**Background**

Growers and spraying contractors work small, sloping and wet fields that a tractor can't enter. They need a battery-powered agricultural spraying drone that carries 10 L and that one person can bring to the field in a small van. We expect to sell 3,000 a year.

**Goals**

- Carry 10 L (10 kg) of spray liquid, with a take-off mass of 25 kg at most.
- Fly for 7 minutes at full load with a fifth of the charge left, and spray the whole load within that time.
- Lift at least 1.3 times the take-off weight, for gusts and braking.
- Pack into 800 mm long, 950 mm wide and 650 mm high. At work, stay within 2.0 m square, propellers included.
- Be ready to fly within 3 minutes, and turn round between flights within 1 minute: one person, no tools.
- Stop spraying without dripping. Spray outlets that brush the crop must survive.
- Take a level landing at 3 g, fully loaded.

**Constraints**

- Battery: an existing 14-cell pack, 53 V, 10.5 Ah, 4 kg. It measures 245 x 84 x 201 mm over its grip, with a lip 268 mm wide near the top, and slides in from above.
- Spray tips: standard flat fans with a 15 mm flange.
- Farm chemicals, sun, and a rinse with a hose every day.
- Works cost of US$2,000 at most, without battery and charger.
- The maker is a metalworking and plastics firm. It does no laminating, and its moulding presses can't wait for thick plastic sections to cool.

The designer's answer:

### What 25 kg asks of the rotors

At 25 kg the weight is 245 N. The load cases are:

- **Hover:** 245 / 4 = 61 N a rotor, if there are four.
- **Full thrust:** I size each arm for 95 N. Four give 380 N, or 1.55 times the weight.
- **Landing at 3 g:** 735 N, or 184 N a leg on average over four legs.

A fifth in reserve leaves 8.4 Ah. Seven minutes then allows 72 A on average.

### Four large rotors, arms that fold flat

| Choice | Alternative | Why it loses |
|---|---|---|
| Four rotors | Six | Two more arms with rotors add about 2.3 kg (estimate) and two more drives, against tight mass and cost limits |
| 762 mm propellers | 610 mm | Induced power rises by 762/610, so 58 A becomes 72 A; with 2 A for pump and electronics the charge lasts 6.8 min |
| Arms fold sideways | Arms fold down | The arm axis is 388 mm up and the tail rotor 376 mm out; a 44 mm motor radius would end 32 mm below ground |
| Folding blades | One-piece propellers | Parked lengthwise, they make the packed machine about 890 mm long |
| Tank through the frame | Tank on top | 11 L on a 318 x 152 mm plan is 228 mm high; with deck and handle it reaches about 700 mm |
| Aluminium decks and arms | Bought carbon parts | Carbon saves about 0.5 kg but costs more; the cost aim decided, until the mass estimate overran 25 kg |

The rotors stand 1,032 mm apart. The tail hinges are at x ±203 and the nose hinges at ±271, so the tail arms fold forward inside the nose arms, which fold back.

Clips on the rails hold the folded tail arms. The nose arms lie too far out for such a clip, and if the machine is carried on its side, over 1 kg of arm and motor can swing out and strike the carrier. Two hook-and-loop straps, 16 mm wide and 500 mm long, must therefore come in the box; they aren't in the model yet. Each goes round a nose arm just past its socket, 115 mm from the hinge, and round the front leg under the deck. About 11 N at the motor, 340 mm out, loads it with 11 x 340 / 115 = 33 N. An arm can't open with its strap on, so no strap is forgotten in flight.

### Holding an arm that must also fold

The hinge axis is vertical, so lift can't fold the arm. A sleeve slides 66 mm over the joint, and its last 10 mm are five turns of an M52 x 2 thread. It draws the arm's tongue against the fork without a tool. An over-centre latch would be quicker, but it would grip one side of a joint that is bent from all sides.

At the sleeve's thin part the bending is 95 N x 0.389 m = 37 N m. A section 49 mm outside and 46.1 mm inside has a modulus of 2,500 mm³, so the stress is 15 MPa even if the sleeve carries everything.

The 35 x 1 mm arm tube leaves its socket 270 mm from the tail rotor: 25.7 N m / 883 mm³ = 29 MPa. Two short pins, instead of one through pin, leave the middle of the hinge free for the motor lead.

The tail root tube has bolt rows 41 mm apart. There, 95 N x 0.45 m = 43 N m puts about 1.0 kN on the inner pair of M4 bolts and 1.1 kN on the outer pair. Spacers inside the tubes let these bolts clamp decks and tube walls without crushing them.

### Drive and blade

Loaded hover takes 14.5 A a motor at 53 V, or 769 W. At about 2,700 rpm and 85% efficiency that is 2.3 N m. The direct-drive motor gives 2.4 N m rated and 5 N m peak; full thrust needs about 3.6 N m. Hover uses 2.3 / 2.4 = 96% of the rating, so the windings' heat at full load has to be measured. Its 12 mm shaft runs in two sealed 6901 bearings. Each motor leans 2° about its arm to help yaw.

At 4,500 rpm a 59 g blade with its centre 176 mm out (both estimates) pulls 0.059 x 0.176 x 471² = 2.3 kN. The hub's 10 mm pin carries this 6.8 mm above its seat. Alone, it sees 2,300 x 6.8 / 98 = 160 MPa; a strap ties the two pins together and relieves them.

At that speed the skin of the blade's bore may reach two thirds of the material's strength. The controllers therefore cap the rotors at 3,500 rpm. This cuts the pull to (3,500 / 4,500)² = 0.6 of the above, or 1.4 kN, and the bore's load to about 40% of the strength. Full thrust needs 2,700 x √(95/61) = 3,370 rpm, only 4% under the cap and from an estimated speed, so it isn't certain yet. The brief's 1.3 times the weight needs 2,700 x √1.3 = 3,080 rpm.

The blade's neck starts at the eye's full 12 mm. Solid, it would hold up the press, so a pocket and two flutes core it from below. The eye's wall stays (21 - 10.2) / 2 = 5.4 mm thick; its cooling time must still be worked out for the press.

### Ten litres in and out

The tank drops between the rails and rests on its shoulders on rubber pads. Its middle is 20 mm from the rotors' centre, so the load changes the trim little. A fixed tank would keep the machine waiting while it is filled; this one lifts out and a full one goes in. Two deck tabs run in a channel of the tank, so it enters one way round.

One nozzle hangs under each rotor, where the downwash carries the spray. A boom would be one more thing to fold. Four 110-01 tips pass about 0.39 L/min each at 3 bar, or 1.56 L/min. The bought pump gives 5 L/min free flow and bypasses at 4 bar. A spring-loaded diaphragm closes each nozzle, and a silicone root lets the rod bend in the crop.

### Pieces, materials and processes at 3,000 a year

| Pieces | Material | Process, and what it asks |
|---|---|---|
| Decks | 6061-T6, 1.2 mm | Laser-cut; flat, no tooling |
| Brackets | 5052-H32, 1.5 mm | Laser-cut, one bend |
| Rails, walls | 6063-T6 | Sawn and drilled stock |
| Arm and root tubes | 6061-T6 | Sawn and drilled stock |
| Knuckles, sleeves | 6061-T6 | Turned; knuckles also milled |
| Hinge bushes, pins | Phosphor bronze, 304 | Turned, ground |
| Motor bases, caps, leg sockets | A380 | Die-cast; draft, thin walls |
| Hubs, straps | 6061-T6 | Milled, grain along the blades' pull |
| Blades | PA6-GF30 | Injection-moulded, parted along the edges |
| Canopies | ASA | Injection-moulded, 2 mm skin |
| Tank | HDPE | Blow-moulded, 2 mm wall |
| Nozzle bodies, valve caps | PP-GF30 | Injection-moulded, then threaded |
| Rod roots | Silicone | Rubber-moulded |
| Landing hoops, crossbar | 6061-T6 | Tube, bent before it is aged to T6, which would crack at these radii |
| Seals, foam fillers | EPDM, FKM, silicone, foam | Die-cut |

Motors with controllers, battery, pump, flow meter, avionics, radars, camera and hose fittings are bought.

### Leads and hoses across a moving joint

The battery lead is AWG 6, good for 91 A continuously against 60 A in hover; full thrust takes about 125 A for seconds, below the pack's 150 A fuse. A board in each bay feeds two motors by AWG 12 leads through the hinges. The power link and the tail signals run in opposite rails. An 8 mm hose loops under each hinge, reduces to 6 mm and enters the drop rod by a slot.

### Building and servicing it

1. Join lower decks, rails, walls and boards; fit the hose fittings and pump, lay in the root tubes, then close the upper decks.
2. Add sockets, hoops and crossbar.
3. Build each arm on the bench with its drive and lead, bond and screw it into its root tube, and plug it in.
4. Fit avionics, nozzles, canopies, tank, battery and propellers.

The power boards are reached by covers in the upper decks.

### Verdicts against the brief

| Target | Verdict |
|---|---|
| 10 L | Volume met: about 11 L to the brim; the mass limit may allow only about 9.4 L |
| 25 kg take-off | Missed on estimate: the budget of 13.5 kg plus 10 kg gives 23.5 kg, but the pieces and wiring add up to about 15.6 kg, so 25.6 kg |
| 7 min with a fifth left | 8.4 Ah / 59.8 A = 8.4 min by calculation; flight to be tested |
| Load sprayed in that time | 10 / 1.56 = 6.4 min at 3 bar; to be tested |
| 1.3 times the weight | 1.55 at 25 kg, 1.51 at 25.6 kg by calculation; thrust to be tested with the speed cap set |
| Packed size | Met: about 725 x 830 x 562 mm, camera included, within 800 x 950 x 650 mm |
| 2.0 m square at work | Met: 2 x (516 + 381) = 1,794 mm |
| 3 min, 1 min, no tools | Two straps, hand sleeves, quarter-turn latches, lift-out tank; to be tested, the pilot's walk from a safe distance included |
| No drip | The valve should open at about 0.6 bar, against 0.03 bar of liquid head; to be tested |
| Crop contact | To be tested |
| 3 g landing | A front leg takes 735 / 2 x 195 / 345 = 208 N, about 54 MPa in its tube, and the skid up to 208 x 119 / 314 = 79 MPa, against a yield of about 240 MPa; whole gear to be tested |
| Battery and tips | Met as drawn: 245 x 84 mm in guides 246 x 85 mm, the 268 mm lip over a 250 mm bay; 15 mm flange in a 17 mm cap bore |
| Chemicals, sun, rinsing | To be tested: foam closes the board bays and the controllers are potted, but the windings are open and must be ordered resin-coated |
| US$2,000 | Not costed; aluminium and four drives serve it, but carbon decks and arms, which the mass asks for, will raise it; a priced parts list must settle it before release |

These weak spots remain:

- Until mass comes out, a full machine may carry only about 9.4 L. Carbon decks and arms are the first remedy, insulated wherever they touch aluminium, which corrodes against wet carbon; 25.6 - 0.5 still leaves 25.1 kg, so at least another 0.1 kg must come out of other pieces, and the result must be weighed. Press nuts can't be clinched into carbon, so the decks' threads need another fixing, still to be worked out. The model below has none of this yet.
- The skin of the blade's bore may still reach about 40% of the material's strength at the capped speed. Spin and start-stop tests on soaked blades must set the blade's service life.
- Four rotors can't spare one. The motors therefore have no separate fuses. If one fails, 25 kg falls, so the flight controller must be set to keep the machine inside a virtual fence and not to start without one. Everyone, the pilot too, must stay outside it by a distance still to be worked out from flying height and speed.

design.py (build123d, millimetres) builds the pieces and their assembly, and ends with product, the parts list, where each made piece names the folder of its shop programs. Part 1 of 4:

FILE: design.py
"""Four-rotor 10 L spraying drone, arms and blades folded for transport. The tail faces -y."""
import functools
import math
from collections import defaultdict, namedtuple
from contextlib import contextmanager

from build123d import *


# Rotor square and arms
ROTOR_XY = 516                      # each rotor from both middle planes, spread
ARM_Z = 388
TAIL_HEADING, TAIL_REACH = -32, 376  # right arm, spread; pivot to rotor
NOSE_HEADING, NOSE_REACH = 42, 340
LEAN = 2                            # each motor about its arm, to help yaw
TUBE_D, TUBE_WALL, TUBE_START, TUBE_SHORT = 35, 1, 30, 47
CLIP_FOLD, CLIP_AT, CLIP_W, CLIP_WALL, CLIP_MOUTH, CLIP_SCREW, CLIP_FOOT, CLIP_BASE = 119, 226, 30, 1.6, 29, 20, 2, 32

# Folding joint: x along the arm from the pivot, y toward the fold
PIVOT_Y, PIN_D, PIN_Z, PIN_TOP, PIN_MITRE = 12, 8, 8.6, 19, 32
PIN_HOLE, BUSH_D, BUSH_PRESS, BUSH_PLAY, HINGE_WASHER, HINGE_WASHER_T = PIN_D - 0.03, 10, 0.05, 0.08, (19, 14.4), 1
BUSH_FLANGE_D, BUSH_FLANGE_T, BUSH_FLOOR, BUSH_VENT = 11.2, 0.7, 0.8, 6
RING_X, RING_BORE, RING_CORD, RING_GROOVE = 18.5, 43.5, 1.5, 2  # the O-ring that keeps the sleeve from shaking loose
BARREL_D, THREAD_D, THREAD_PITCH, THREAD_X = 46, 52, 2, (-35, -24)
SPIGOT_D, SPIGOT_AF, SPIGOT_END, SPIGOT_BORE, ROOT_BORE, ROOT_STEP = 49, 36.8, -68, 33, 29, -25
ROOT_SCREW_AT = ((-44, 12.5), (-63, -12.5))  # above, and turned over below
FORK_GAP, FORK_END, FORK_LEAD, OPEN_STOP, FOLD_STOP = 24.6, 8, 1, -10, -21
EAR_BEVEL, EAR_BEVEL_AT = 35, 8
TONGUE_H, TONGUE_ROOT, WAY_H, WAY_Y, WAY_R = 23, 16, 17, (-19, 14), 6.5
COLLAR_END, SOCKET_D, SOCKET_BORE, SOCKET_END, TUBE_BOLT_X = 26, 38, 35.1, 106, 99
SLEEVE_L, SLEEVE_D, SLEEVE_BORE, SLEEVE_LIP, SLEEVE_LIP_BORE = 63, 49, 46.1, 3, 38.2
GRIP_D, GRIP_L, GRIP_RIBS, GRIP_RIB_W, GRIP_RIB_D, NUT_L, NUT_RELIEF = 56, 17, 12, 4, 61, 11, 4
LOCK_TURNS = 5
SLEEVE_PARK = TUBE_BOLT_X - 3.8 - SLEEVE_L  # against the bolt's head
SLEEVE_TRAVEL = SLEEVE_PARK + SLEEVE_L - SLEEVE_LIP - COLLAR_END
FULL_FOLD = 2 * math.degrees(math.atan(-FOLD_STOP / (BARREL_D / 2 - PIVOT_Y)))
BUNG_SEAT, BUNG_D, BUNG_T, BUNG_HOLE, BUNG_OFF, ARM_BUNG_X = TUBE_D - 2 * TUBE_WALL, 34, 8, 8.5, 8.5, TUBE_BOLT_X + 2

# Centre frame
STUB, STUB_WALL, STUB_BOLT_Y = 40, 1.5, 14
TAIL_STUB_END, TAIL_STUB_BOLTS = -125, (-74, -115)
NOSE_STUB_END, NOSE_STUB_BOLTS = -188, (-120,)
DECK_T = 1.2
BAY_FLOOR, BAY_ROOF = ARM_Z - STUB / 2, ARM_Z + STUB / 2
BELLY, DECK_TOP = BAY_FLOOR - DECK_T, BAY_ROOF + DECK_T
RAIL_IN, RAIL_OUT, RAIL_WALL, RAIL_Y = 125, 150, 1.2, (-247, 137)
RAIL_PORTS, PORT_D, TAIL_RAIL_BOLTS, NOSE_RAIL_BOLTS = (-180, 116), 24, (-145, -54), (55, 92, 129)
WALL_FLANGE, WALL_T, WALL_SCREW_IN = 13, 1.2, 8
END_WALL_L, END_WALL_SCREWS, BULKHEAD_SCREWS = 170, (-75, -20, 20, 75), (-105, 0, 105)
END_WALLS = ((-329, 1), (355.3, -1))  # back of the web, and the way the flanges point
BULKHEADS = ((-155, -1), (-44, -1), (84, 1))
TAIL_DECK = [(123, -328), (159, -270), (RAIL_OUT, -250), (RAIL_OUT, -44)]  # right half
NOSE_DECK = [(RAIL_IN, 84), (RAIL_IN, 45), (RAIL_OUT, 45), (RAIL_OUT, 138), (195, 199), (167, 230), (96, 355)]
HATCH, COVER, COVER_SCREWS, COVER_T = (76, 88), (100, 104), (88, 92), 1.5  # over each board
COVER_GASKET_T, COVER_GASKET_SQUEEZED = 2, 1.4
DECK_PORTS, LEAD_PORT, GROMMET_BORE, PORT_BUNG_T = ((-72, 240), (72, 240)), (8, -192), 20, 4
PUMP_LANES, SENSOR_LANES = [(-3, 3, 5)], [(-5, 2, 3.5), (0, -5.5, 3.2), (2, 5, 3.8)]  # through the belly: x, y and diameter
BAY_FOAM_T, BAY_FOAM_H, RAIL_PLUG = 10, STUB + 2, (24, 39, 12)  # foam that closes the bays
TAIL_FILLER, NOSE_FILLER = ((84.5, -328), 58, 50), ((84.5, 354.5), -61.3, 154)  # from the end wall: start, heading, length
BOARD, BOARD_SCREWS, BOARD_T, BOARD_LIFT = (60, 84), (50, 74), 1.6, 6
TAIL_BOARD_Y, NOSE_BOARD_Y, LINK_PADS = -224, 164, (17, 17)
WIRE_PITCH, BATTERY_PAD_HOLE, LINK_PAD_HOLE = 14, 5.6, 4.4  # for AWG6 and AWG8
M3_CLEAR, M4_CLEAR = 3.4, 4.5
PRESS_NUT_HOLE, RIVET_NUT_HOLE, RIVET_NUT_HEAD, CRUSH_D, CRUSH_PLAY, M4_CLOSE = 4.2, 5, 6, 6, 0.1, 4.3
DRIVE_AMPS, PUMP_AMPS, AVIONICS_AMPS = 14.5, 1.2, 0.6  # in loaded hover
NOSE_AMPS = 2 * DRIVE_AMPS + PUMP_AMPS + AVIONICS_AMPS
BATTERY_AMPS = NOSE_AMPS + 2 * DRIVE_AMPS

# Canopies: right half of the plan; crown rows are y, height in the middle, height at the side
SKIN, RIM_Z, CROWN_HALF, CANOPY_CORNER, CANOPY_EDGE = 2, 362, 220, 10, 6
TAIL_PLAN = [(125, -335), (164, -272), (166, -158)]
TAIL_CROWN = [(-345, 446, 424), (-250, 459, 438), (-150, 467, 445)]
TAIL_VALLEY = [(-345, 86, 442, 438), (-250, 50, 454, 453), (-150, 54, 457.5, 457)]  # y, half width, middle, side
RECESS_HALF, RECESS_TOP, RECESS_DEEP = 77, 410, 4
FACE_SCREW_X, FACE_SCREW_Z, LAMP_D = 55, 386, 8
NOSE_PLAN = [(165.7, 102), (165.7, 140), (209, 196), (166, 244), (97, 371)]
NOSE_CROWN = [(92, 466, 428), (235, 460, 422), (380, 436, 402)]
NOSE_VALLEY = [(92, 54, 460, 459), (235, 50, 456, 454.5), (380, 66, 433, 430)]
NOSE_DRAFT, BROW_Z, BROW, BROW_DEEP = 1.5, 417, (140, 7), 0.5
SIDE_SCREW_Y, SPACER_L, SEAL_T = (-215, 120), 13, 4
ROOF_EXTRA = 0.2  # on the nose roof, to lead the melt to the far end

# Tank, about its own middle plane
TANK_Y, TANK_WALL, TANK_DRAFT = 20, 2, 1
SUMP_HALF, SUMP_DEEP, TANK_FLOOR, SHOULDER_Z, SHOULDER_DEEP = 123, 62, 127, 416, 78
SHOULDER = [(-161, SHOULDER_Z), (161, SHOULDER_Z), (161, 438), (122, 500), (-92, 500), (-147, 464), (-161, 438)]
SHOULDER_SIDE = [(-20, 400), (SHOULDER_DEEP, 400), (SHOULDER_DEEP, 480), (32, 503), (-20, 503)]
HANDLE = [(-100, 475), (-62, 475), (-39, 533), (85, 533), (95, 475), (136, 475), (117, 538), (99, 562), (-55, 562), (-74, 535)]
HANDLE_HALF = 16
FILLER_AT, FILLER_TILT, FILLER_D, DRAIN_D, DRAIN_Z = (-134, 516), 33, 83, 43, 88
CAP_H, CAP_WALL, GASKET_T, GASKET_SQUEEZED, STRAINER_RIM = 21, 3, 2, 1.7, 1
NECK_PITCH, NECK_TURNS, NECK_RIDGE, NECK_CREST, NECK_FLANK, NECK_START = 5, 2, 2, 1.4, 15, 17  # starts below the cap's seat
CAP_PLAY, CAP_SKIRT, CAP_GROOVE, CAP_GROOVE_W, CAP_RUNOUT = 0.3, 4.2, NECK_RIDGE + 0.4, 1.6, 6  # radial sizes from the neck
TETHER_AT, TETHER_D, TETHER_T = (-43, -27), 11, 4
FILLER_LIFT = STRAINER_RIM + 2 * GASKET_SQUEEZED  # a gasket on each side of the strainer's rim
CHANNEL_HALF, CHANNEL_DEEP, OUTLET_Z, OUTLET_D = 30, 22, 150, 16
BOSS_HOLE, BOSS_FLANGE_D, BOSS_FLANGE_T, BOSS_THREAD, BOSS_REACH = 23, 32, 3, 10, SUMP_DEEP - CHANNEL_DEEP
PICKUP_D, PICKUP_HOLE, PICKUP_L, PICKUP_SPIGOT = 10, 9.9, 61, 6.5
TANK_KEY_X, TANK_KEY = 22, (10, 14)  # two tabs of the deck run in the channel, so the tank enters one way round
FOOT_X, FOOT_W, FOOT_L, FOOT_H, FOOT_WALL, FOOT_BOSS = 99, 38, 110, 46, 2, 7
PAD_SIZE, BEAD_Z, BEAD_DEEP = (22, 76), 384, 1.2

# Battery
BATTERY_Y, BATTERY_W, BATTERY_D, BATTERY_Z, LIP_HALF, LIP_T = -108, 234, 84, 246, 134, 8
GUIDE_W, GUIDE_LEG, GUIDE_T, GUIDE_L, GUIDE_SCREWS = 89, 22, 2, 39, ((-16, 12), (16, -12))
FUNNEL_H, FUNNEL_OUT, LIP_W, RUNNER_L, RUNNER_RAMP, BATTERY_KEY = 7, 4, 56, 38, 24, (12, 9)
LATCH_H, LATCH_REACH, LATCH_PLAY, LATCH_SLEEVE_D, LATCH_PAD = 12.8, 17, 0.6, 6, 11
LATCH_PEG_AT, LATCH_PEG_D, LATCH_SLOT_W, LATCH_TURN = 6, 3, 3.2, 90
PLUG_X, PLUG_Z, PLUG_IN = 106, 306, 10

# Landing gear
LEG_D, LEG_WALL, LEG_BEND = 20, 1.2, 40
LEG_X, LEG_Y, KNEE_Z, TRACK_HALF, LEG_RAKE, SKID_Z = 142, (-222, 179), 314, 219, 90, 13
LEG_SOCKET_H, LEG_SOCKET_D, LEG_FLANGE_T, LEG_BOLT, LEG_LUG, LEG_SLIT, LEG_SCREW = 28, 27, 6.5, 19, 16, 1.5, (-16.5, -21)
SKID_PAD_L, SKID_PAD_Y = 50, (-195, 150)
BAR_D, BAR_WALL, BAR_Z, BAR_END, BAR_KNEE, BAR_BEND = 16, 1, 148, 11, 75, 48
TEE_WALL, TEE_HALF, TEE_L, TEE_GAP, TEE_LUG, TEE_SCREW = 2.5, 19, 40, 0.4, 4, (17, 14)

# Bent brackets: width, base leg, upright leg, base holes, upright holes (x, distance from the heel, diameter)
BRACKET_T, BRACKET_R = 1.5, 2
PUMP_EARS = [(x, z) for x in (-30, 30) for z in (-10, -50)]
RADAR_SCREWS = [(x, y) for x in (-26, 26) for y in (-20, 20)]
PUMP_AT, PUMP_BACK, PUMP_PORT, PORT_DEEP = (-70, 185, 310), 26, 42, 16
RADAR_AT, BAR_BOLT_X, CAMERA_DROP = 42, 45, 38
PUMP_BRACKET = (76, 26, 116, [(x, 16, M4_CLEAR) for x in (-22, 22)], [(x, BELLY - PUMP_AT[2] - z, M4_CLEAR) for x, z in PUMP_EARS] + [(0, 36, 30), (0, 84, 36)])
RADAR_BRACKET = (104, 72, 72, [(x, RADAR_AT + y, M3_CLEAR) for x, y in RADAR_SCREWS] + [(0, RADAR_AT, 36)],
                 [(x, RADAR_AT + y, M3_CLEAR) for x, y in RADAR_SCREWS + [(-BAR_BOLT_X, 0), (BAR_BOLT_X, 0)]] + [(0, RADAR_AT, 36)])
CAMERA_BRACKET = (54, 22, 48, [(x, 14, M3_CLEAR) for x in END_WALL_SCREWS[1:3]], [(-18, CAMERA_DROP, M3_CLEAR), (18, CAMERA_DROP, M3_CLEAR), (0, CAMERA_DROP, 12)])
HOSE_Z, TEE_PORT, TEE_FOOT, FITTING_EAR_T = 355, 21, (11, 11), 8
SUCTION, DELIVERY, BRANCH = (10, 7), (8, 5.5), (6, 4)  # hoses, outside and bore
METER_AT, METER_PORT, METER_EAR = (5, 266), 30, 22
TEES = (((98, 266), 90), ((98, 324), 180), ((72, -305), 0))  # place and heading of the run
HOSE_CLIPS, HOSE_CLIP_FOOT = (((-94, 324), 180), ((-95, -305), 0), ((131, 108), 90), ((131, -174), 90)), 11
ANTENNAS, ANTENNA_STUD = ((-50, 298), (50, 298)), 6

# Motor base and rotor: z from the tube's centre, the tube toward -x
BASE_D, BASE_H, BASE_WALL, STATOR_PLATE, STATOR_PCD = 87, 27, 1.8, 3, 66
CLAMP_END, CLAMP_WALL, CLAMP_GAP, CLAMP_LUG, CLAMP_SCREWS = -88, 3, 0.5, 7, [(x, y) for x in (-70, -80) for y in (-23.5, 23.5)]
CLAMP_WINDOWS, CLAMP_WINDOW, PEG_X, PEG_BOSS_Z, PEG_HOLE = (-55, -79), (7, 16), -67, 21.5, 3.2
WEEP_AT = (-28, 0)
BELL_D, BELL_TOP, SHAFT_D, BEARING_Z = 88, 35, 12, (1, 23)
HUB_L, HUB_W, HUB_SCREW, HUB_EAR, HUB_PILOT, HUB_RIB, HUB_RIB_H, HUB_CORNER = 100, 22, 11, 7, 10, 3, 14, 3.2
POST_X, POST_H, POST, BLADE_X, BLADE_PIN, BLADE_SEAT, WASHER_T = 23.5, 20, (9, 14), 39, 10, 6, 0.8
FRICTION_T, FRICTION_SQUEEZED = 1.5, 1.2  # rubber washers that keep blades and latches as they are set
STRAP_T, STRAP_RIB = 3, 5
PIN_RECESS, STRAP_BORE, PIN_ROOT_R, PILOT_RECESS, POST_THREAD = 3.5, BLADE_PIN + 0.05, 1, (HUB_PILOT + 0.1, 2.5), 12
BLADE_PIN_TOP = POST_H + PIN_RECESS - 0.2
BLADE_ROOT_D, BLADE_ROOT_T, BLADE_LAND, LAND_CROWN, BLADE_SWING = 21, 12, 0.8, 0.02, 110
# Blade rows: from the pivot, chord, leading edge, thickness, share of it below the chord, pitch angle, rise, height of the edges
BLADE = [(0, BLADE_ROOT_D, BLADE_ROOT_D / 2, BLADE_ROOT_T + 1, 0.5, 0, 0, BLADE_ROOT_T + 1), (7, 19, 9.5, 12.2, 0.5, 0, 0, 10),
         (18, 21, 10.5, 10.8, 0.5, 0, 0, 7), (35, 25, 12, 6.8, 0.45, 10, 0.3, 3.5), (55, 36, 16, 5.5, 0.3, 17, 0.5, BLADE_LAND),
         (80, 50, 22, 4.5, 0.2, 17, 1, BLADE_LAND), (110, 57, 25, 4.3, 0.15, 13.7, 1.5, BLADE_LAND), (150, 56, 25, 4, 0.15, 11, 2.5, BLADE_LAND),
         (190, 52, 24, 3.6, 0.15, 9, 3.5, BLADE_LAND), (230, 47, 22, 3.2, 0.15, 7.7, 5, BLADE_LAND), (270, 41, 19, 2.8, 0.15, 6.7, 6.5, BLADE_LAND),
         (300, 35, 16, 2.4, 0.15, 6.1, 7.5, BLADE_LAND), (325, 25, 10, 2, 0.15, 5.7, 8.5, BLADE_LAND), (342, 12, 3, 1.4, 0.15, 5.5, 9.5, BLADE_LAND)]
# Solid, the neck would be too thick to mould; a pocket and two flutes core it from below and leave three ribs
CORING_X, CORING_FLOOR, CORING_SLOPE, CORING, CORING_CORNER, CORING_FILLET, CORING_DRAFT = 6.8, 3, 22, (30, 9.4), 2, 1.5, 1
FLUTE_X, FLUTE_Y, FLUTE_FLOOR, FLUTE_W, FLUTE_R, FLUTE_L, FLUTE_SPLAY = 9, 2.3, 2, 4.4, 1.8, 60, 4.5
FLUTE_SLOPES = (2.5, 6)  # on the leading and on the trailing side

# Drop rod and nozzle
ROOT_FLANGE_D, ROOT_FLANGE_H, ROOT_D, ROOT_H, ROOT_SCREW_Y, ROOT_SEAT = 34, 10.5, 20, 56, 13.5, 10
ROOT_RING_T, ROOT_SPACER_D, ROD_KEY = 1.5, 4.5, (20, 6)
ROD_D, ROD_WALL, ROD_TOP, ROD_L, ROD_SLOT_AT, ROD_SLOT = 15, 1.5, -55, 111, 48, (34, 8)
ROD_GROOVE_D, ROD_GROOVE_W, ROD_GROOVE_Z = 13.8, 3, -6  # for the bead in the rod's root
ADAPTER_AF, ADAPTER_HEX, ADAPTER_NECK, ADAPTER_THREAD, ADAPTER_SPIGOT, ADAPTER_BARB, ADAPTER_BORE = 15, 9, 2.5, 7.5, 12, 20, 2.5
INLET_THREAD = ADAPTER_THREAD + 1  # leaves room for the tap's lead
VALVE_Z, STEM_D, STEM_TOP, NOZZLE_FLANGE_D, NOZZLE_FLANGE, NOSE_D, NOSE_END, LUG_Z = -193.5, 15, 16, 28, -17, 17, -28, -23
VALVE_D, VALVE_FACE, VALVE_THREAD, VALVE_CAP_D, DIAPHRAGM_T, PLUNGER_T, VALVE_SPRING_L = 22, 22, 7, 27, 1, 1.5, 5.5
VALVE_SPRING_D, VALVE_WIRE, VALVE_PITCH, VALVE_CORE, VALVE_RUNOUT, DIAPHRAGM_SQUEEZED, PLUNGER_RELIEF = 7, 0.6, 1, 21, 1.6, 0.85, 0.6
NOZZLE_CAP_D, NOZZLE_CAP_H, NOZZLE_SEAL_T, TIP_FLANGE, BAYONET_TURN = 26, 18, 2, 2, 50
TIP_D, TIP_FLATS = 10, 8
# A bayonet slot about its seated lug: pocket, catch, then the ramp from the way in
BAYONET_SLOT = [(-2, -2.2), (-2, 1.8), (0.4, 1.8), (1.4, 1.45), (2.6, 1.45), (9, 2.6), (9, -2.2)]

ON_FLOOR = (Align.CENTER, Align.CENTER, Align.MIN)
HANGING = (Align.CENTER, Align.CENTER, Align.MAX)
ALONG_X, ALONG_Y = (0, 90, 0), (-90, 0, 0)  # turn +z to +x, and to +y
OVER = Rot(180, 0, 0)
DOWN, UP = (0, 0, -1), (0, 0, 1)

Bore = namedtuple("Bore", "at along d depth tapped sunk", defaults=[False, 0])
Arm = namedtuple("Arm", "name side end reach hand fold root flip swing motor")


def lay_arm(side, end, fold=0):
    """The frames of one arm. hand is +1 where it folds, and its rotor turns, anticlockwise."""
    heading, reach = (TAIL_HEADING, TAIL_REACH) if end < 0 else (NOSE_HEADING, NOSE_REACH)
    hand = -side * end
    root = Pos(side * ROTOR_XY, end * ROTOR_XY, ARM_Z) * Rot(0, 0, heading if side > 0 else 180 - heading) * Pos(-reach, 0, 0)
    swing = root * Pos(0, hand * PIVOT_Y, 0) * Rot(0, 0, hand * fold) * Pos(0, -hand * PIVOT_Y, 0)
    name = ("tail " if end < 0 else "nose ") + ("right" if side > 0 else "left")
    return Arm(name, side, end, reach, hand, fold, root, Rot(0 if hand > 0 else 180, 0, 0), swing, swing * Pos(reach, 0, 0) * Rot(hand * LEAN, 0, 0))


def point(frame, x=0, y=0, z=0):
    return [round(v, 4) for v in (frame * Pos(x, y, z)).position]


def way(frame, x=0, y=0, z=0):
    return [round(v, 6) for v in (frame * Pos(x, y, z)).position - frame.position]


def leg_bolts(side, end):
    return [(side * LEG_X, LEG_Y[end > 0] + y) for y in (-LEG_BOLT, LEG_BOLT)]


def stub_bolts(side, end):
    along = TAIL_STUB_BOLTS if end < 0 else NOSE_STUB_BOLTS
    return [tuple(point(lay_arm(side, end).root, x, y)[:2]) for x in along for y in (-STUB_BOLT_Y, STUB_BOLT_Y)]


def rail_bolts(side, end):
    return [(side * LEG_X, y) for y in (TAIL_RAIL_BOLTS if end < 0 else NOSE_RAIL_BOLTS)]


def wall_screws(end):
    rows = [(END_WALL_SCREWS, wall) for wall in END_WALLS] + [(BULKHEAD_SCREWS, wall) for wall in BULKHEADS]
    return [(x, y + toward * WALL_SCREW_IN) for xs, (y, toward) in rows for x in xs if y * end > 0]


def corners(size, y=0):
    return [(i * size[0] / 2, y + j * size[1] / 2) for i in (-1, 1) for j in (-1, 1)]


def fitting_frame(at, heading):
    return Pos(*at, HOSE_Z) * Rot(0, 0, heading)


def fitting_screws():
    """Where tees, hose clips and flow meter are screwed under the lower decks."""
    tees = [point(fitting_frame(*tee), *TEE_FOOT) for tee in TEES]
    clips = [point(fitting_frame(*clip), 0, HOSE_CLIP_FOOT) for clip in HOSE_CLIPS]
    return [tuple(p[:2]) for p in tees + clips] + [(METER_AT[0], METER_AT[1] + y) for y in (-METER_EAR, METER_EAR)]


def outline(points, plane=Plane.XY, radius=0, inset=0):
    """A polygon on a plane, drawn in by inset, with rounded corners."""
    with BuildSketch(plane) as sketch:
        Polygon(*points, align=None)
        if inset:
            offset(amount=-inset, kind=Kind.INTERSECTION)
        if radius:
            fillet(sketch.vertices(), radius)
    return sketch.sketch


def both_sides(half):
    return half + [(-x, y) for x, y in reversed(half)]


def pad(width, length, radius, at=(0, 0), plane=Plane.XY):
    with BuildSketch(plane) as sketch:
        with Locations(at):
            RectangleRounded(width, length, radius)
    return sketch.sketch


def discs(d, places=((0, 0),), plane=Plane.XY):
    with BuildSketch(plane) as sketch:
        with Locations(*places):
            Circle(d / 2)
    return sketch.sketch


def ring(outside, bore, height):
    with BuildPart() as piece:
        with BuildSketch():
            Circle(outside / 2)
            Circle(bore / 2, mode=Mode.SUBTRACT)
        extrude(amount=height)
    return piece.part


def level(z):
    return Plane.XY.offset(z)


# ---------------------------------------------------------------- canopies

def arch(y, half, middle, side, to_z, flare=0):
    """A section across the body: an arc from side to side, closed at the height to_z."""
    with BuildSketch(Plane.XZ.offset(-y)) as sketch:
        with BuildLine():
            ThreePointArc((-half, side), (0, middle), (half, side))
            Polyline((half, side), (half + flare, to_z), (-half - flare, to_z), (-half, side))
        make_face()
    return sketch.sketch


def canopy_form(plan, crown, valley, draft, inset):
    """A canopy as a solid, its outside drawn in by inset: upright walls, a domed top and a shallow valley along it."""
    with BuildPart() as form:
        extrude(outline(both_sides(plan), level(RIM_Z), CANOPY_CORNER - inset, inset), 120, taper=draft)
        loft([arch(y, CROWN_HALF, middle - inset, side - inset, RIM_Z - 10) for y, middle, side in crown], mode=Mode.INTERSECT)
        top = max(form.faces().filter_by(GeomType.BSPLINE), key=lambda face: face.area)
        fillet([edge for edge in top.edges() if edge.center().Y < crown[-1][0] - 1], CANOPY_EDGE - inset)
        loft([arch(y, half + inset / 4, middle - inset, side - inset, side - inset + 15, 32) for y, half, middle, side in valley], ruled=True, mode=Mode.SUBTRACT)
    return form.part


@functools.cache
def tail_form(inset):
    (x0, y0), (x1, y1) = TAIL_PLAN[1:]
    face = TAIL_PLAN[0][1] + inset
    with BuildPart() as form:
        add(canopy_form(TAIL_PLAN[:2] + [(2 * x1 - x0, 2 * y1 - y0)], TAIL_CROWN, TAIL_VALLEY, 0, inset))
        loft([arch(y, RECESS_HALF + grow, RECESS_TOP + 4 + grow, RECESS_TOP + grow, RIM_Z - 10)
              for y, grow in ((face - 1, RECESS_DEEP + 1 + 0.4 * inset), (face + RECESS_DEEP, 0.4 * inset))], mode=Mode.SUBTRACT)
    return form.part


@functools.cache
def nose_form(inset, drop=0):
    return Pos(0, 0, -drop) * canopy_form(NOSE_PLAN, NOSE_CROWN, NOSE_VALLEY, NOSE_DRAFT, inset)


def tail_windows():
    """Notches for the root tubes, and the holes of the end face."""
    face = Plane.XZ.offset(-TAIL_PLAN[0][1])
    with BuildPart() as windows:
        extrude(outline([(139.5, RIM_Z - 5), (175, RIM_Z - 5), (175, BAY_ROOF + 1.5), (139.5, BAY_ROOF + 1.5)], Plane.XZ.offset(318)), -50, taper=1)
        mirror(about=Plane.YZ)
        extrude(discs(M3_CLEAR, [(x, FACE_SCREW_Z) for x in (-FACE_SCREW_X, FACE_SCREW_X)], face), -10)
    return windows.part


def nose_notches():
    with BuildPart() as notches:
        with Locations(*[lay_arm(side, 1).root * Pos(-105, 0, STUB / 2 + 1) for side in (-1, 1)]):
            Box(16, STUB + 2, 60, align=HANGING)
        with Locations((0, NOSE_PLAN[0][1], DECK_TOP + SEAL_T - 1.4)):
            Box(2 * RAIL_OUT + 2, 16, 60, align=HANGING)
    return notches.part


def nose_brow():
    """The shallow slot across the top of the nose."""
    face = Plane((0, NOSE_PLAN[-1][1], RIM_Z), x_dir=(-1, 0, 0), z_dir=Vector(0, 1, 0).rotate(Axis.X, NOSE_DRAFT))
    with BuildPart() as brow:
        extrude(pad(*BROW, 3, (0, BROW_Z - RIM_Z), face.offset(-BROW_DEEP)), 2, taper=-30)
    return brow.part


def make_tail_canopy():
    """Open toward the battery, so that it leaves its mould along y."""
    with BuildPart() as canopy:
        add(tail_form(0))
        add(tail_form(SKIN), mode=Mode.SUBTRACT)
        split(bisect_by=Plane.XZ.offset(-TAIL_PLAN[-1][1]))
        add(tail_windows(), mode=Mode.SUBTRACT)
        extrude(discs(LAMP_D, [(0, FACE_SCREW_Z)], Plane.XZ.offset(-TAIL_PLAN[0][1])), -10, mode=Mode.SUBTRACT)
        extrude(discs(M3_CLEAR, [(SIDE_SCREW_Y[0], FACE_SCREW_Z)], Plane.YZ), CROWN_HALF, both=True, mode=Mode.SUBTRACT)
    return canopy.part


def make_nose_canopy():
    with BuildPart() as canopy:
        add(nose_form(0))
        add(nose_form(SKIN, ROOF_EXTRA), mode=Mode.SUBTRACT)
        add(nose_notches(), mode=Mode.SUBTRACT)
        add(nose_brow(), mode=Mode.SUBTRACT)
        extrude(discs(M3_CLEAR, [(x, FACE_SCREW_Z) for x in (-FACE_SCREW_X, FACE_SCREW_X)], Plane.XZ.offset(-NOSE_PLAN[-1][1])), 10, mode=Mode.SUBTRACT)
        extrude(discs(M3_CLEAR, [(SIDE_SCREW_Y[1], FACE_SCREW_Z)], Plane.YZ), CROWN_HALF, both=True, mode=Mode.SUBTRACT)
    return canopy.part


def make_canopy_seal():
    with BuildPart() as seal:
        extrude(pad(2 * RAIL_OUT - 2, 8, 1), SEAL_T)
    return seal.part


# ---------------------------------------------------------------- tank

FILLER = Pos(FILLER_AT[0], 0, FILLER_AT[1]) * Rot(0, -FILLER_TILT, 0)
DRAIN = Pos(0, 0, DRAIN_Z) * OVER


def neck_thread(root, crest, width, low, turns):
    """Turns of a coarse trapezoidal thread, rising from low: a neck's ridge or a cap's groove, so wide at its crest."""
    foot = width / 2 + (crest - root) * math.tan(math.radians(NECK_FLANK))
    with BuildPart() as ridge:
        with BuildLine() as helix:
            Helix(NECK_PITCH, turns * NECK_PITCH, crest, (0, 0, low))
        sweep(outline([(root, low - foot), (crest + 0.02, low - width / 2), (crest, low + width / 2), (root, low + foot)], Plane.XZ), helix.line, is_frenet=True)
    return ridge.part


def creases(solid):
    """The hollow edges of a solid."""
    sides = defaultdict(list)
    for face in solid.faces():
        for edge in face.edges():
            sides[edge].append(face.normal_at(edge @ 0.5))
    return [edge for edge, (first, *other) in sides.items() if other and first.cross(other[0]).dot(edge % 0.5) < -0.1]


def off_parting(piece):
    return [edge for edge in piece.edges() if abs(edge.center().Y) > 0.01]


def tank_shoulder(inset):
    with BuildPart() as half:
        extrude(outline(SHOULDER, Plane.XZ, inset=inset), SHOULDER_DEEP + 5, taper=TANK_DRAFT)
        extrude(outline([(-y, z) for y, z in SHOULDER_SIDE], Plane.YZ, inset=inset), 200, both=True, mode=Mode.INTERSECT)
        fillet(off_parting(half), 9 - inset)
    return half.part


def tank_sump(inset):
    with BuildPart() as half:
        extrude(outline(both_sides([(SUMP_HALF, TANK_FLOOR), (SUMP_HALF, SHOULDER_Z + 30)]), Plane.XZ, inset=inset), SUMP_DEEP - inset, taper=TANK_DRAFT)
        fillet([edge for edge in off_parting(half) if edge.length > 2.2 * SUMP_HALF], 12 - inset)
        fillet([edge for edge in off_parting(half) if edge.center().Z < TANK_FLOOR + 6], 4 - inset)
    return half.part


def tank_handle(inset):
    with BuildPart() as half:
        with BuildSketch(Plane.XZ) as loop:
            add(outline(HANDLE))
            fillet([v for v in loop.vertices() if v.Y > HANDLE[2][1] + 1], 18)
            fillet([v for v in loop.vertices() if (round(v.X), round(v.Y)) in HANDLE[2:4]], 4)
            if inset:
                offset(amount=-inset)
        extrude(amount=HANDLE_HALF - inset)
        fillet([edge for edge in half.edges().group_by(Axis.Y)[0] if edge.center().Z > HANDLE[0][1] + 5], 13 - inset)
    return half.part


def tank_foot_boss(inset):
    with BuildPart() as boss:
        extrude(pad(FOOT_W - 2 * (FOOT_WALL + inset), FOOT_L - 2 * (FOOT_WALL + inset), 12 - FOOT_WALL - inset, plane=level(TANK_FLOOR + 6)), -(FOOT_BOSS + 6 - inset))
        fillet(boss.edges().group_by(Axis.Z)[0], 4 - inset)
    return boss.part


def tether_lug():
    """An eye under the filler neck, pinched flat at the parting."""
    with BuildPart() as lug:
        extrude(discs(TETHER_D, [TETHER_AT], Plane.XZ), TETHER_T / 2, both=True)
        extrude(discs(3, [(TETHER_AT[0] - 1.5, TETHER_AT[1])], Plane.XZ), TETHER_T, both=True, mode=Mode.SUBTRACT)
    return lug.part


@functools.cache
def tank_form(inset):
    """The tank as a solid, its outside drawn in by inset. The filler neck is blown shut and cut open."""
    with BuildPart() as form:
        add(tank_shoulder(inset))
        add(tank_sump(inset))
        add(tank_handle(inset))
        with Locations(FILLER * Pos(0, 0, 6 - inset)):
            Cylinder(FILLER_D / 2 - inset, 75, align=HANGING)
        with Locations(DRAIN * Pos(0, 0, 40)):
            Cylinder(DRAIN_D / 2 - inset, TANK_FLOOR - DRAIN_Z + 50, align=HANGING)
        with Locations((-FOOT_X, 0, 0), (FOOT_X, 0, 0)):
            add(tank_foot_boss(inset))
        split(bisect_by=Plane.XZ)
        fillet([edge for edge in creases(form.solid()) if edge.center().Z > SHOULDER[3][1] + 2], 8 + inset)
        fillet([edge for edge in creases(form.solid()) if edge.center().Z > ARM_Z], 3 + inset)
        fillet([edge for edge in creases(form.solid()) if edge.center().Z < ARM_Z], 2 + inset)
        mirror(about=Plane.XZ)
        # Stiffening panels: face, the way in, depth, half width, bottom, top
        for y, inward, deep, half, low, high in ((-SHOULDER_DEEP, 1, 6, 48, 390, 468), (SHOULDER_DEEP, -1, 6, 48, 390, 468),
                                                 (-SUMP_DEEP, 1, 7, 24, 160, 385), (SUMP_DEEP, -1, CHANNEL_DEEP, CHANNEL_HALF, 100, 380)):
            loft([pad(2 * (half + grow), high - low + 2 * grow, 5 + grow, (0, (low + high) / 2), Plane.XZ.offset(-y - inward * (depth + inset)))
                  for depth, grow in ((-1, 0.8 * (deep + 1) + 0.45 * inset), (deep, 0.45 * inset))], mode=Mode.SUBTRACT)
        for side in (-1, 1):  # grooves for the beads of the pads
            groove = [(side * (SUMP_HALF + x - inset), BEAD_Z + side * z) for x, z in ((3, -13), (3, 13), (-BEAD_DEEP - 0.2, 3), (-BEAD_DEEP - 0.2, -3))]
            extrude(outline(groove, Plane.XZ), SUMP_DEEP, both=True, mode=Mode.SUBTRACT)
        if not inset:
            add([neck * neck_thread(d / 2 - 0.5, d / 2 + NECK_RIDGE, NECK_CREST, lift - NECK_START, NECK_TURNS)
                 for neck, d, lift in ((FILLER, FILLER_D, FILLER_LIFT), (DRAIN, DRAIN_D, GASKET_SQUEEZED))])
            add(FILLER * tether_lug())
    return form.part


def make_tank():
    with BuildPart() as tank:
        add(tank_form(0))
        add(tank_form(TANK_WALL), mode=Mode.SUBTRACT)
        split(bisect_by=level(DRAIN_Z))
        with Locations(FILLER):
            Cylinder(FILLER_D / 2 + 1, 10, align=ON_FLOOR, mode=Mode.SUBTRACT)
        extrude(discs(BOSS_HOLE, [(0, OUTLET_Z)], Plane.XZ), -SUMP_DEEP, mode=Mode.SUBTRACT)
    return tank.part


def outlet_core():
    with BuildPart() as core:
        revolve(outline([(0, BOSS_FLANGE_T), (7.3, BOSS_FLANGE_T), (7.15, -10.5), (5.8, -12), (5.4, -BOSS_REACH - 6.5), (0, -BOSS_REACH - 6.5)], Plane.XZ))
    return core.part


def make_outlet_boss(machined=True):
    """Spin-welded into the tank from outside, its flange on z = 0. It reaches over the drain neck and carries the pick-up there."""
    r, end = BOSS_HOLE / 2 - 0.1, -BOSS_REACH - 9
    with BuildPart() as boss:
        revolve(outline([(0, BOSS_FLANGE_T), (BOSS_FLANGE_D / 2, BOSS_FLANGE_T), (BOSS_FLANGE_D / 2 - 0.1, 0), (r, 0), (r - 0.3, -11.5), (9, -14.5), (8.5, end), (0, end)], Plane.XZ))
        add(outlet_core(), mode=Mode.SUBTRACT)
        extrude(discs(4, [(x, 0) for x in (-BOSS_FLANGE_D / 2, BOSS_FLANGE_D / 2)]), BOSS_FLANGE_T, mode=Mode.SUBTRACT)  # the welder drives and clocks it here
        if machined:
            extrude(discs(OUTLET_D, plane=level(BOSS_FLANGE_T)), -BOSS_THREAD, mode=Mode.SUBTRACT)  # M16 x 1.5
            extrude(discs(PICKUP_HOLE, [(0, -BOSS_REACH)], Plane.XZ), -r, mode=Mode.SUBTRACT)
    return boss.part


def screw_cap(neck, ribs, rib_d, threaded):
    """A ribbed cap. Its gasket's seat is z = 0 and its skirt hangs down; two turns bear on the neck, 1.5 deep."""
    bore, r, skirt = neck / 2 + CAP_PLAY, neck / 2 + CAP_SKIRT, CAP_H - CAP_WALL
    with BuildPart() as cap:
        revolve(outline([(0, 0), (bore, 0), (bore + 0.2, -skirt), (r + 0.4, -skirt), (r, CAP_WALL - 1.5), (r - 1.5, CAP_WALL), (0, CAP_WALL)], Plane.YZ))
        with BuildSketch(level(-skirt)):
            with PolarLocations(r, ribs):
                Circle(rib_d / 2)
        extrude(amount=skirt + 1, taper=1.5)
        if threaded:
            low = -NECK_START - NECK_PITCH
            add(neck_thread(neck / 2, neck / 2 + CAP_GROOVE, CAP_GROOVE_W, low, (-CAP_RUNOUT - low) / NECK_PITCH), mode=Mode.SUBTRACT)
    return cap.part


def make_filler_cap(threaded=True):
    with BuildPart() as cap:
        add(screw_cap(FILLER_D, 8, 4.4, threaded))
        with BuildSketch(level(CAP_WALL)):
            with PolarLocations(26, 4, 45):
                SlotOverall(28, 2.4)
        extrude(amount=2, taper=5)
        Cylinder(3, 20, mode=Mode.SUBTRACT)  # for the vent valve
    return cap.part


def make_drain_cap(threaded=True):
    return screw_cap(DRAIN_D, 18, 2.6, threaded)


def make_filler_gasket():
    return ring(FILLER_D + 2 * CAP_PLAY, FILLER_D - 5, GASKET_T)


def make_drain_gasket():
    return ring(DRAIN_D + 2 * CAP_PLAY, DRAIN_D - 8, GASKET_T)


def make_tank_foot():
    with BuildPart() as foot:
        extrude(pad(FOOT_W, FOOT_L, 12), -FOOT_H, taper=1)
        fillet(foot.edges().group_by(Axis.Z)[0], 3)
        extrude(pad(FOOT_W - 2 * FOOT_WALL + 0.4, FOOT_L - 2 * FOOT_WALL + 0.4, 12.2 - FOOT_WALL), FOOT_WALL - FOOT_H, taper=1, mode=Mode.SUBTRACT)
        chamfer(foot.faces().sort_by(Axis.Z)[-1].inner_wires()[0].edges(), 1)
        fillet(foot.edges().filter_by_position(Axis.Z, FOOT_WALL - FOOT_H - 0.1, FOOT_WALL - FOOT_H + 0.1), 1)
    return foot.part


def make_tank_pad():
    """A hollow rubber profile over the rail's inner corner, which is the origin. The tank's shoulder lies on it, and its bead holds the tank down."""
    (wide, long), high, leg, bead = PAD_SIZE, SHOULDER_Z - BAY_ROOF, SUMP_HALF - RAIL_IN + 0.1, BEAD_Z - BAY_ROOF
    with BuildPart() as cushion:
        with BuildSketch():
            Polygon((0, 0), (wide, 0), (wide, high), (1.5, high), (leg, 1), (leg, bead + 6.5), (leg - BEAD_DEEP, bead + 3), (leg - BEAD_DEEP, bead - 3), (leg, bead - 6.5),
                    (0, bead - 6.5), align=None)
            with Locations((7, high / 2), (16, high / 2)):
                Circle(2.2, mode=Mode.SUBTRACT)
        extrude(amount=long / 2, both=True)
    return cushion.part


# ---------------------------------------------------------------- folding joints and arms

ROOT_PROFILE = [(SPIGOT_END, SPIGOT_D / 2 - 0.8), (SPIGOT_END + 0.8, SPIGOT_D / 2), (THREAD_X[0], SPIGOT_D / 2), (THREAD_X[0], THREAD_D / 2 - 1.3),
                (THREAD_X[0] + 1.3, THREAD_D / 2), (THREAD_X[1] - 1.3, THREAD_D / 2), (THREAD_X[1], THREAD_D / 2 - 1.3), (THREAD_X[1], BARREL_D / 2),
                (FORK_END - 1, BARREL_D / 2), (FORK_END, BARREL_D / 2 - 1)]
KNUCKLE_PROFILE = [(OPEN_STOP, BARREL_D / 2), (COLLAR_END - 1, BARREL_D / 2), (COLLAR_END, BARREL_D / 2 - 1),
                   (COLLAR_END, SOCKET_D / 2), (SOCKET_END - 0.4, SOCKET_D / 2), (SOCKET_END, SOCKET_D / 2 - 0.4)]
ROOT_SCREWS = [Bore((x, side * y, side * SPIGOT_AF / 2), (0, 0, -side), 4, 10.5, True) for x, y in ROOT_SCREW_AT for side in (-1, 1)]


def make_root_knuckle():
    """The fork on the body, with the M52 x 2 thread for the lock sleeve. Its square spigot is bonded into the root tube and screwed at both ends."""
    bore = [(FORK_END, ROOT_BORE / 2), (ROOT_STEP, ROOT_BORE / 2), (ROOT_STEP, SPIGOT_BORE / 2), (SPIGOT_END, SPIGOT_BORE / 2)]
    with BuildPart() as knuckle:
        with BuildSketch(Plane.YZ.offset(SPIGOT_END)):
            Rectangle(SPIGOT_AF, SPIGOT_AF)
        extrude(amount=THREAD_X[0] - SPIGOT_END)
        chamfer(knuckle.edges().group_by(Axis.X)[0], 0.4)
        extrude(discs(THREAD_D + 2, plane=Plane.YZ.offset(THREAD_X[0])), FORK_END - THREAD_X[0])
        revolve(outline(ROOT_PROFILE + bore), Axis.X, mode=Mode.INTERSECT)
        extrude(outline([(OPEN_STOP, -30), (20, -30), (20, 30), (FOLD_STOP, 30), (FOLD_STOP, 0), (OPEN_STOP, 0)]), FORK_GAP / 2, both=True, mode=Mode.SUBTRACT)
        split(bisect_by=Plane.YZ.rotated((0, 0, -EAR_BEVEL)).offset(EAR_BEVEL_AT), keep=Keep.BOTTOM)
        mouth = [(FORK_GAP / 2, FORK_END - FORK_LEAD), (FORK_GAP / 2 + 2 * FORK_LEAD, FORK_END + FORK_LEAD)]
        extrude(outline([(x, z) for z, x in both_sides(mouth)], Plane.XZ), BARREL_D, both=True, mode=Mode.SUBTRACT)  # lead-in over the washers
        with Locations((0, PIVOT_Y, 0)):
            Cylinder(PIN_HOLE / 2, BARREL_D, mode=Mode.SUBTRACT)
        for hole in ROOT_SCREWS:
            extrude(discs(hole.d, plane=Plane(hole.at, z_dir=hole.along)), hole.depth, mode=Mode.SUBTRACT)  # M4
    return knuckle.part


def make_arm_knuckle():
    """The hollow tongue, open toward the fold, and the socket for the tube."""
    bore = [(SOCKET_END, SOCKET_BORE / 2 + 0.4), (SOCKET_END - 0.4, SOCKET_BORE / 2), (TUBE_START, SOCKET_BORE / 2), (TUBE_START, BUNG_SEAT / 2),
            (TONGUE_ROOT + 2, BUNG_SEAT / 2), (TONGUE_ROOT + 2, 0), (OPEN_STOP, 0)]
    face = Plane.YZ.offset(OPEN_STOP)
    with BuildPart() as knuckle:
        revolve(outline(KNUCKLE_PROFILE + bore), Axis.X)
        add(Plane.YZ.offset(RING_X - RING_GROOVE / 2) * ring(BARREL_D + 2, RING_BORE, RING_GROOVE), mode=Mode.SUBTRACT)
        with BuildSketch(face):
            Rectangle(60, 60)
            Rectangle(60, TONGUE_H, mode=Mode.SUBTRACT)
            with Locations((WAY_Y[0] + 30, 0)):
                RectangleRounded(60, WAY_H, WAY_R)
        extrude(amount=TONGUE_ROOT - OPEN_STOP, mode=Mode.SUBTRACT)
        extrude(pad(WAY_Y[1] - WAY_Y[0], WAY_H, WAY_R, (sum(WAY_Y) / 2, 0), face), TONGUE_ROOT + 3 - OPEN_STOP, mode=Mode.SUBTRACT)
        with Locations((0, PIVOT_Y, 0)):
            Cylinder(BUSH_D / 2, BARREL_D, mode=Mode.SUBTRACT)
        with Locations((TUBE_BOLT_X, 0, 0)):
            Cylinder(M4_CLEAR / 2, BARREL_D, mode=Mode.SUBTRACT)
    return knuckle.part


def sleeve_section():
    """Corners of the ribbed extrusion that the sleeve is turned from."""
    pitch, flank = 360 / GRIP_RIBS, math.degrees(GRIP_RIB_W / GRIP_D)
    tooth = [(GRIP_RIB_D, -0.6 * flank), (GRIP_RIB_D, 0.6 * flank)] + [(GRIP_D, flank + k * (pitch - 2 * flank) / 4) for k in range(5)]
    return [(d / 2 * math.cos(math.radians(a + k * pitch)), d / 2 * math.sin(math.radians(a + k * pitch))) for k in range(GRIP_RIBS) for d, a in tooth]


SLEEVE_OUTSIDE = [(GRIP_L - 2, GRIP_RIB_D / 2 + 0.5), (GRIP_L + 4, SLEEVE_D / 2), (SLEEVE_L - 1.5, SLEEVE_D / 2), (SLEEVE_L, SLEEVE_D / 2 - 1.5)]


def make_lock_sleeve():
    """Slides over both knuckles; its thread draws its lip against the arm's collar."""
    relief, lip = NUT_L + NUT_RELIEF, SLEEVE_L - SLEEVE_LIP
    inside = [(SLEEVE_L, SLEEVE_LIP_BORE / 2), (lip, SLEEVE_LIP_BORE / 2), (lip, SLEEVE_BORE / 2), (relief + 1, SLEEVE_BORE / 2), (relief, SLEEVE_BORE / 2 + 1),
              (relief, THREAD_D / 2 + 0.2), (NUT_L, THREAD_D / 2 + 0.2), (NUT_L, THREAD_D / 2), (0, THREAD_D / 2), (0, GRIP_RIB_D / 2 + 0.5)]
    with BuildPart() as sleeve:
        extrude(outline(sleeve_section(), Plane.YZ), SLEEVE_L)
        revolve(outline(SLEEVE_OUTSIDE + inside), Axis.X, mode=Mode.INTERSECT)
    return sleeve.part


def bung(d, lanes, thickness):
    """A foam disc. The fitter slits it from the rim to each hole with a knife, to go round leads that have their plugs on."""
    with BuildPart() as disc:
        extrude(discs(d), thickness)
        for x, y, bore in lanes:
            extrude(discs(bore, [(x, y)]), thickness, mode=Mode.SUBTRACT)
    return disc.part


def make_cable_bung():
    """In the arm it stops on the tube's bolt and holds the lead clear of it."""
    return bung(BUNG_D, [(0, BUNG_OFF, BUNG_HOLE)], BUNG_T)


def make_pump_lead_bung():
    return bung(GROMMET_BORE + 1, PUMP_LANES, PORT_BUNG_T)


def make_sensor_lead_bung():
    return bung(GROMMET_BORE + 1, SENSOR_LANES, PORT_BUNG_T)


BUSH_L, BUSH_R, BUSH_BORE = (TONGUE_H - WAY_H) / 2, (BUSH_D + BUSH_PRESS) / 2, PIN_D + BUSH_PLAY
BUSH_END = -BUSH_L - BUSH_FLOOR
BUSH_PROFILE = [(BUSH_R - 0.3, BUSH_END), (BUSH_R, BUSH_END + 0.6), (BUSH_R, 0), (BUSH_FLANGE_D / 2, 0), (BUSH_FLANGE_D / 2, BUSH_FLANGE_T)]
PIN_L = PIN_TOP - PIN_Z
PIN_PROFILE = [(PIN_D / 2 - 0.22, 0), (PIN_D / 2, 0.6), (PIN_D / 2, PIN_L + PIN_D / 2)]


def make_pivot_bush():
    """Pressed in up to its flange, which is the thrust face and locates the washer; its floor keeps the pin off the lead."""
    inside = [(BUSH_BORE / 2, BUSH_FLANGE_T), (BUSH_BORE / 2, -BUSH_L), (BUSH_VENT / 2, -BUSH_L), (BUSH_VENT / 2, BUSH_END)]
    with BuildPart() as bush:
        revolve(outline(BUSH_PROFILE + inside, Plane.XZ))
    return bush.part


def make_pivot_pin():
    """Its slanted end lies flush with the barrel, so that it bears in the whole depth of the ear."""
    with BuildPart() as pin:
        revolve(outline([(0, 0), *PIN_PROFILE, (0, PIN_PROFILE[-1][1])], Plane.XZ))
        split(bisect_by=Plane((0, 0, PIN_L), z_dir=Vector(UP).rotate(Axis.X, -PIN_MITRE)), keep=Keep.BOTTOM)
    return pin.part


def make_hinge_washer():
    """Bonded to the tongue round the bush's flange. Squeezed by a fifth, a pair holds the unlocked arm."""
    with BuildPart() as washer:
        extrude(pad(*HINGE_WASHER, 2), HINGE_WASHER_T)
        extrude(discs(BUSH_FLANGE_D + 0.1), HINGE_WASHER_T, mode=Mode.SUBTRACT)
    return washer.part


def tube_holes(reach):
    """For the knuckle's bolt, and for the screw that sets the motor's lean: one hole for each hand."""
    radii = [Vector(UP).rotate(Axis.X, turn) for turn in (LEAN, 180 - LEAN)]
    pegs = [Bore(tuple(Vector(reach + PEG_X, 0) + out * TUBE_D / 2), tuple(-out), PEG_HOLE, 3) for out in radii]
    return [Bore((TUBE_BOLT_X, 0, TUBE_D / 2), DOWN, M4_CLEAR, TUBE_D), *pegs]


def arm_tube(reach):
    with BuildSketch(Plane.YZ.offset(TUBE_START)) as section:
        Circle(TUBE_D / 2)
        Circle(TUBE_D / 2 - TUBE_WALL, mode=Mode.SUBTRACT)
    return drilled_length(section.sketch, reach - TUBE_SHORT - TUBE_START, tube_holes(reach))


def make_tail_arm_tube():
    return arm_tube(TAIL_REACH)


def make_nose_arm_tube():
    return arm_tube(NOSE_REACH)


CLIP_X, CLIP_Y = point(lay_arm(1, -1, CLIP_FOLD).swing, CLIP_AT)[:2]

def make_arm_clip():
    """A springy C on a triangular strut: it stops and holds a folded tail arm. The tube's centre is the origin."""
    foot, r, half = RAIL_OUT - CLIP_X, TUBE_D / 2 + 0.65, CLIP_BASE / 2
    inner = half - 0.7 - CLIP_WALL
    ear = CLIP_SCREW + 5
    with BuildPart() as clip:
        extrude(outline(both_sides([(half, 0), (half - 0.3, CLIP_W / 2 + 1), (6, ear)]), Plane.YZ.offset(foot)), CLIP_FOOT + 1)
        extrude(outline([(foot, 0), (foot + CLIP_FOOT + 0.16, 0), (foot + CLIP_FOOT - 0.12, ear), (foot, ear)], Plane.XZ), half, both=True, mode=Mode.INTERSECT)
        extrude(outline([(foot + 1, 0.5 - half), (-r, -4.5), (-r, 4.5), (foot + 1, half - 0.5)]), CLIP_W / 2, taper=0.55)
        extrude(discs(2 * (r + CLIP_WALL)), CLIP_W / 2, taper=0.55)
        for room in (outline([(foot + CLIP_FOOT + 0.4, -inner), (-r - CLIP_WALL, -3.2), (-r - CLIP_WALL, 3.2), (foot + CLIP_FOOT + 0.4, inner)], radius=1), discs(2 * r),
                     outline([(0, -CLIP_MOUTH / 2), (11, -CLIP_MOUTH / 2), (25, -24), (25, 24), (11, CLIP_MOUTH / 2), (0, CLIP_MOUTH / 2)])):
            extrude(room, CLIP_W / 2, taper=-0.55, mode=Mode.SUBTRACT)
        mirror(about=Plane.XY)
        extrude(discs(M3_CLEAR, [(0, -CLIP_SCREW), (0, CLIP_SCREW)], Plane.YZ.offset(foot)), CLIP_FOOT, mode=Mode.SUBTRACT)
    return clip.part


# ---------------------------------------------------------------- motor mounts and propellers

STATOR_SCREWS = corners((STATOR_PCD * math.sqrt(0.5),) * 2)
ROD_SCREWS = [(0, -ROOT_SCREW_Y), (0, ROOT_SCREW_Y)]
HUB_SCREWS = corners((2 * HUB_SCREW, 2 * HUB_SCREW))
POSTS, BLADE_PINS = [(-POST_X, 0), (POST_X, 0)], [(-BLADE_X, 0), (BLADE_X, 0)]


def clamp_lugs(z):
    return pad(20, 56, 4, (CLAMP_END + 13, 0), level(z))


def make_motor_base(machined=True):
    """A cup for the speed controller, with the lower half of the tube clamp."""
    r, seat = BASE_D / 2, TUBE_D / 2
    floor = BASE_WALL - BASE_H
    with BuildPart() as base:
        revolve(outline([(CLAMP_END - 2, 0), (CLAMP_END + 0.3, seat + CLAMP_WALL), (-30, seat + CLAMP_WALL), (-30, 0)]), Axis.X)
        split(bisect_by=Plane.XY, keep=Keep.BOTTOM)
        revolve(outline([(0, 0), (r, 0), (r - 0.7, 5 - BASE_H), (r - 5, -BASE_H), (0, -BASE_H)], Plane.XZ))
        extrude(clamp_lugs(0), -CLAMP_LUG, taper=2)
        extrude(outline([(-68, -23), (-52, -23), (-28, -32), (-28, 32), (-52, 23), (-68, 23)]), -2.5, taper=3)
        revolve(outline([(0, 0), (r - BASE_WALL, 0), (r - BASE_WALL - 0.8, floor + 4), (r - 5.8, floor), (0, floor)], Plane.XZ), mode=Mode.SUBTRACT)
        extrude(discs(10, STATOR_SCREWS, level(-STATOR_PLATE)), floor + STATOR_PLATE - 0.5, taper=-2)
        extrude(discs(8, STATOR_SCREWS, level(-BASE_H)), BASE_H - STATOR_PLATE - 3, taper=2, mode=Mode.SUBTRACT)
        extrude(discs(7, ROD_SCREWS, level(floor)), 5, taper=3)
        revolve(outline([(CLAMP_END - 3, 0), (CLAMP_END - 3, seat), (-TUBE_SHORT, seat), (0.5 - TUBE_SHORT, seat - 2), (-34, seat - 2), (-34, 0)]), Axis.X, mode=Mode.SUBTRACT)
        if machined:
            extrude(discs(3, CLAMP_SCREWS + ROD_SCREWS), -BASE_H, mode=Mode.SUBTRACT)  # M3
            extrude(discs(M3_CLEAR, STATOR_SCREWS), -BASE_H, mode=Mode.SUBTRACT)
            extrude(discs(2.5, [WEEP_AT]), -BASE_H, mode=Mode.SUBTRACT)  # drains the cup
    return base.part


PEG = Bore((PEG_X, 0, PEG_BOSS_Z), DOWN, 3, 5.5, True)


def make_clamp_cap(machined=True):
    """The screw between its windows enters the tube: it sets the lean and keeps the motor from turning or sliding off."""
    seat = TUBE_D / 2
    with BuildPart() as cap:
        revolve(outline([(CLAMP_END - 2, 0), (CLAMP_END + 0.3, seat + CLAMP_WALL), (1.4 - TUBE_SHORT, seat + CLAMP_WALL), (2.4 - TUBE_SHORT, 0)]), Axis.X)
        split(bisect_by=level(CLAMP_GAP))
        extrude(clamp_lugs(CLAMP_GAP), CLAMP_LUG - 2 - CLAMP_GAP, taper=3)
        extrude(discs(7, [(PEG_X, 0)], level(PEG_BOSS_Z)), -3, taper=-5)
        for x in CLAMP_WINDOWS:
            extrude(pad(*CLAMP_WINDOW, 3, (x, 0), level(seat - 4)), 10, taper=-5, mode=Mode.SUBTRACT)
        revolve(outline([(CLAMP_END - 3, 0), (CLAMP_END - 3, seat), (-TUBE_SHORT, seat), (0.9 - TUBE_SHORT, 0)]), Axis.X, mode=Mode.SUBTRACT)
        extrude(discs(M3_CLEAR + 0.4, CLAMP_SCREWS, level(CLAMP_GAP)), CLAMP_LUG - 2, taper=3, mode=Mode.SUBTRACT)
        if machined:
            extrude(discs(PEG.d, plane=Plane(PEG.at, z_dir=PEG.along)), PEG.depth, mode=Mode.SUBTRACT)  # M3
    return cap.part


def hub_plan():
    """A bar with a seat at each end and four ears."""
    with BuildSketch() as plan:
        Rectangle(2 * BLADE_X, POST[1] + 1)
        with Locations((3 - BLADE_X, 0), (BLADE_X - 3, 0)):
            SlotCenterToCenter(6, BLADE_ROOT_D)
        with Locations((-HUB_SCREW, 0), (HUB_SCREW, 0)):
            SlotCenterToCenter(2 * HUB_SCREW, 8, rotation=90)
        fillet([v for v in plan.vertices() if abs(abs(v.Y) - (POST[1] + 1) / 2) < 0.01], HUB_CORNER)
    return plan.sketch


def hub_bridge():
    """The two posts, rounded to let the blades swing, and the rib between them."""
    with BuildSketch() as bridge:
        with Locations(*POSTS):
            Rectangle(*POST)
        fillet([v for v in bridge.vertices() if abs(v.X) < POST_X], 2)
        fillet([v for v in bridge.vertices() if abs(v.X) > POST_X], 6)
        Rectangle(2 * POST_X, HUB_RIB)
        fillet([v for v in bridge.vertices() if abs(v.Y) < HUB_RIB and abs(v.X) < POST_X], HUB_CORNER)
    return bridge.sketch


def make_propeller_hub():
    """Wrought alloy with solid pins: seat and pin alone bear a blade's 1.4 kN, should the strap come loose."""
    with BuildPart() as hub:
        extrude(hub_plan(), HUB_EAR)
        with Locations(*[(side * (POST_X + POST[0] / 2 + HUB_L / 2), 0, BLADE_SEAT) for side in (-1, 1)]):
            Box(HUB_L, HUB_L, HUB_EAR, align=ON_FLOOR, mode=Mode.SUBTRACT)
        extrude(hub_bridge(), POST_H)
        with Locations((0, 0, HUB_RIB_H)):
            Box(2 * POST_X - POST[0], HUB_W, POST_H, align=ON_FLOOR, mode=Mode.SUBTRACT)
        extrude(discs(BLADE_PIN, BLADE_PINS), BLADE_PIN_TOP)
        rims = hub.edges().filter_by(GeomType.CIRCLE).filter_by(lambda edge: abs(edge.radius - BLADE_PIN / 2) < 0.01)
        fillet(rims.group_by(Axis.Z)[0], PIN_ROOT_R)
        chamfer(hub.edges().group_by(Axis.Z)[-1], 0.4)
        extrude(discs(PILOT_RECESS[0]), PILOT_RECESS[1], mode=Mode.SUBTRACT)
        extrude(discs(4, POSTS, level(POST_H)), -POST_THREAD - 1.5, mode=Mode.SUBTRACT)  # M4
        extrude(discs(M3_CLEAR, HUB_SCREWS), HUB_EAR, mode=Mode.SUBTRACT)
    return hub.part


def strap_plan(inset=0):
    with BuildSketch() as plan:
        SlotOverall(HUB_L - 2 * inset, HUB_W - 2 * inset)
    return plan.sketch


def make_propeller_strap():
    """Its two close bores tie the blade pins together against the centrifugal pull."""
    with BuildPart() as strap:
        extrude(strap_plan(), STRAP_T)
        extrude(strap_plan(STRAP_T), STRAP_RIB)
        extrude(discs(STRAP_BORE, BLADE_PINS), PIN_RECESS, mode=Mode.SUBTRACT)
        extrude(discs(M4_CLEAR, POSTS), STRAP_RIB, mode=Mode.SUBTRACT)
    return strap.part


def chord_point(row, hand, along, above):
    """A point of a blade's section: along the chord from the leading edge (0 to 1), and above it in mm."""
    _, chord, lead, _, _, pitch, rise, _ = row
    ahead, turn = lead - along * chord, math.radians(pitch)
    return hand * ahead * math.cos(turn), rise + ahead * math.sin(turn) + above
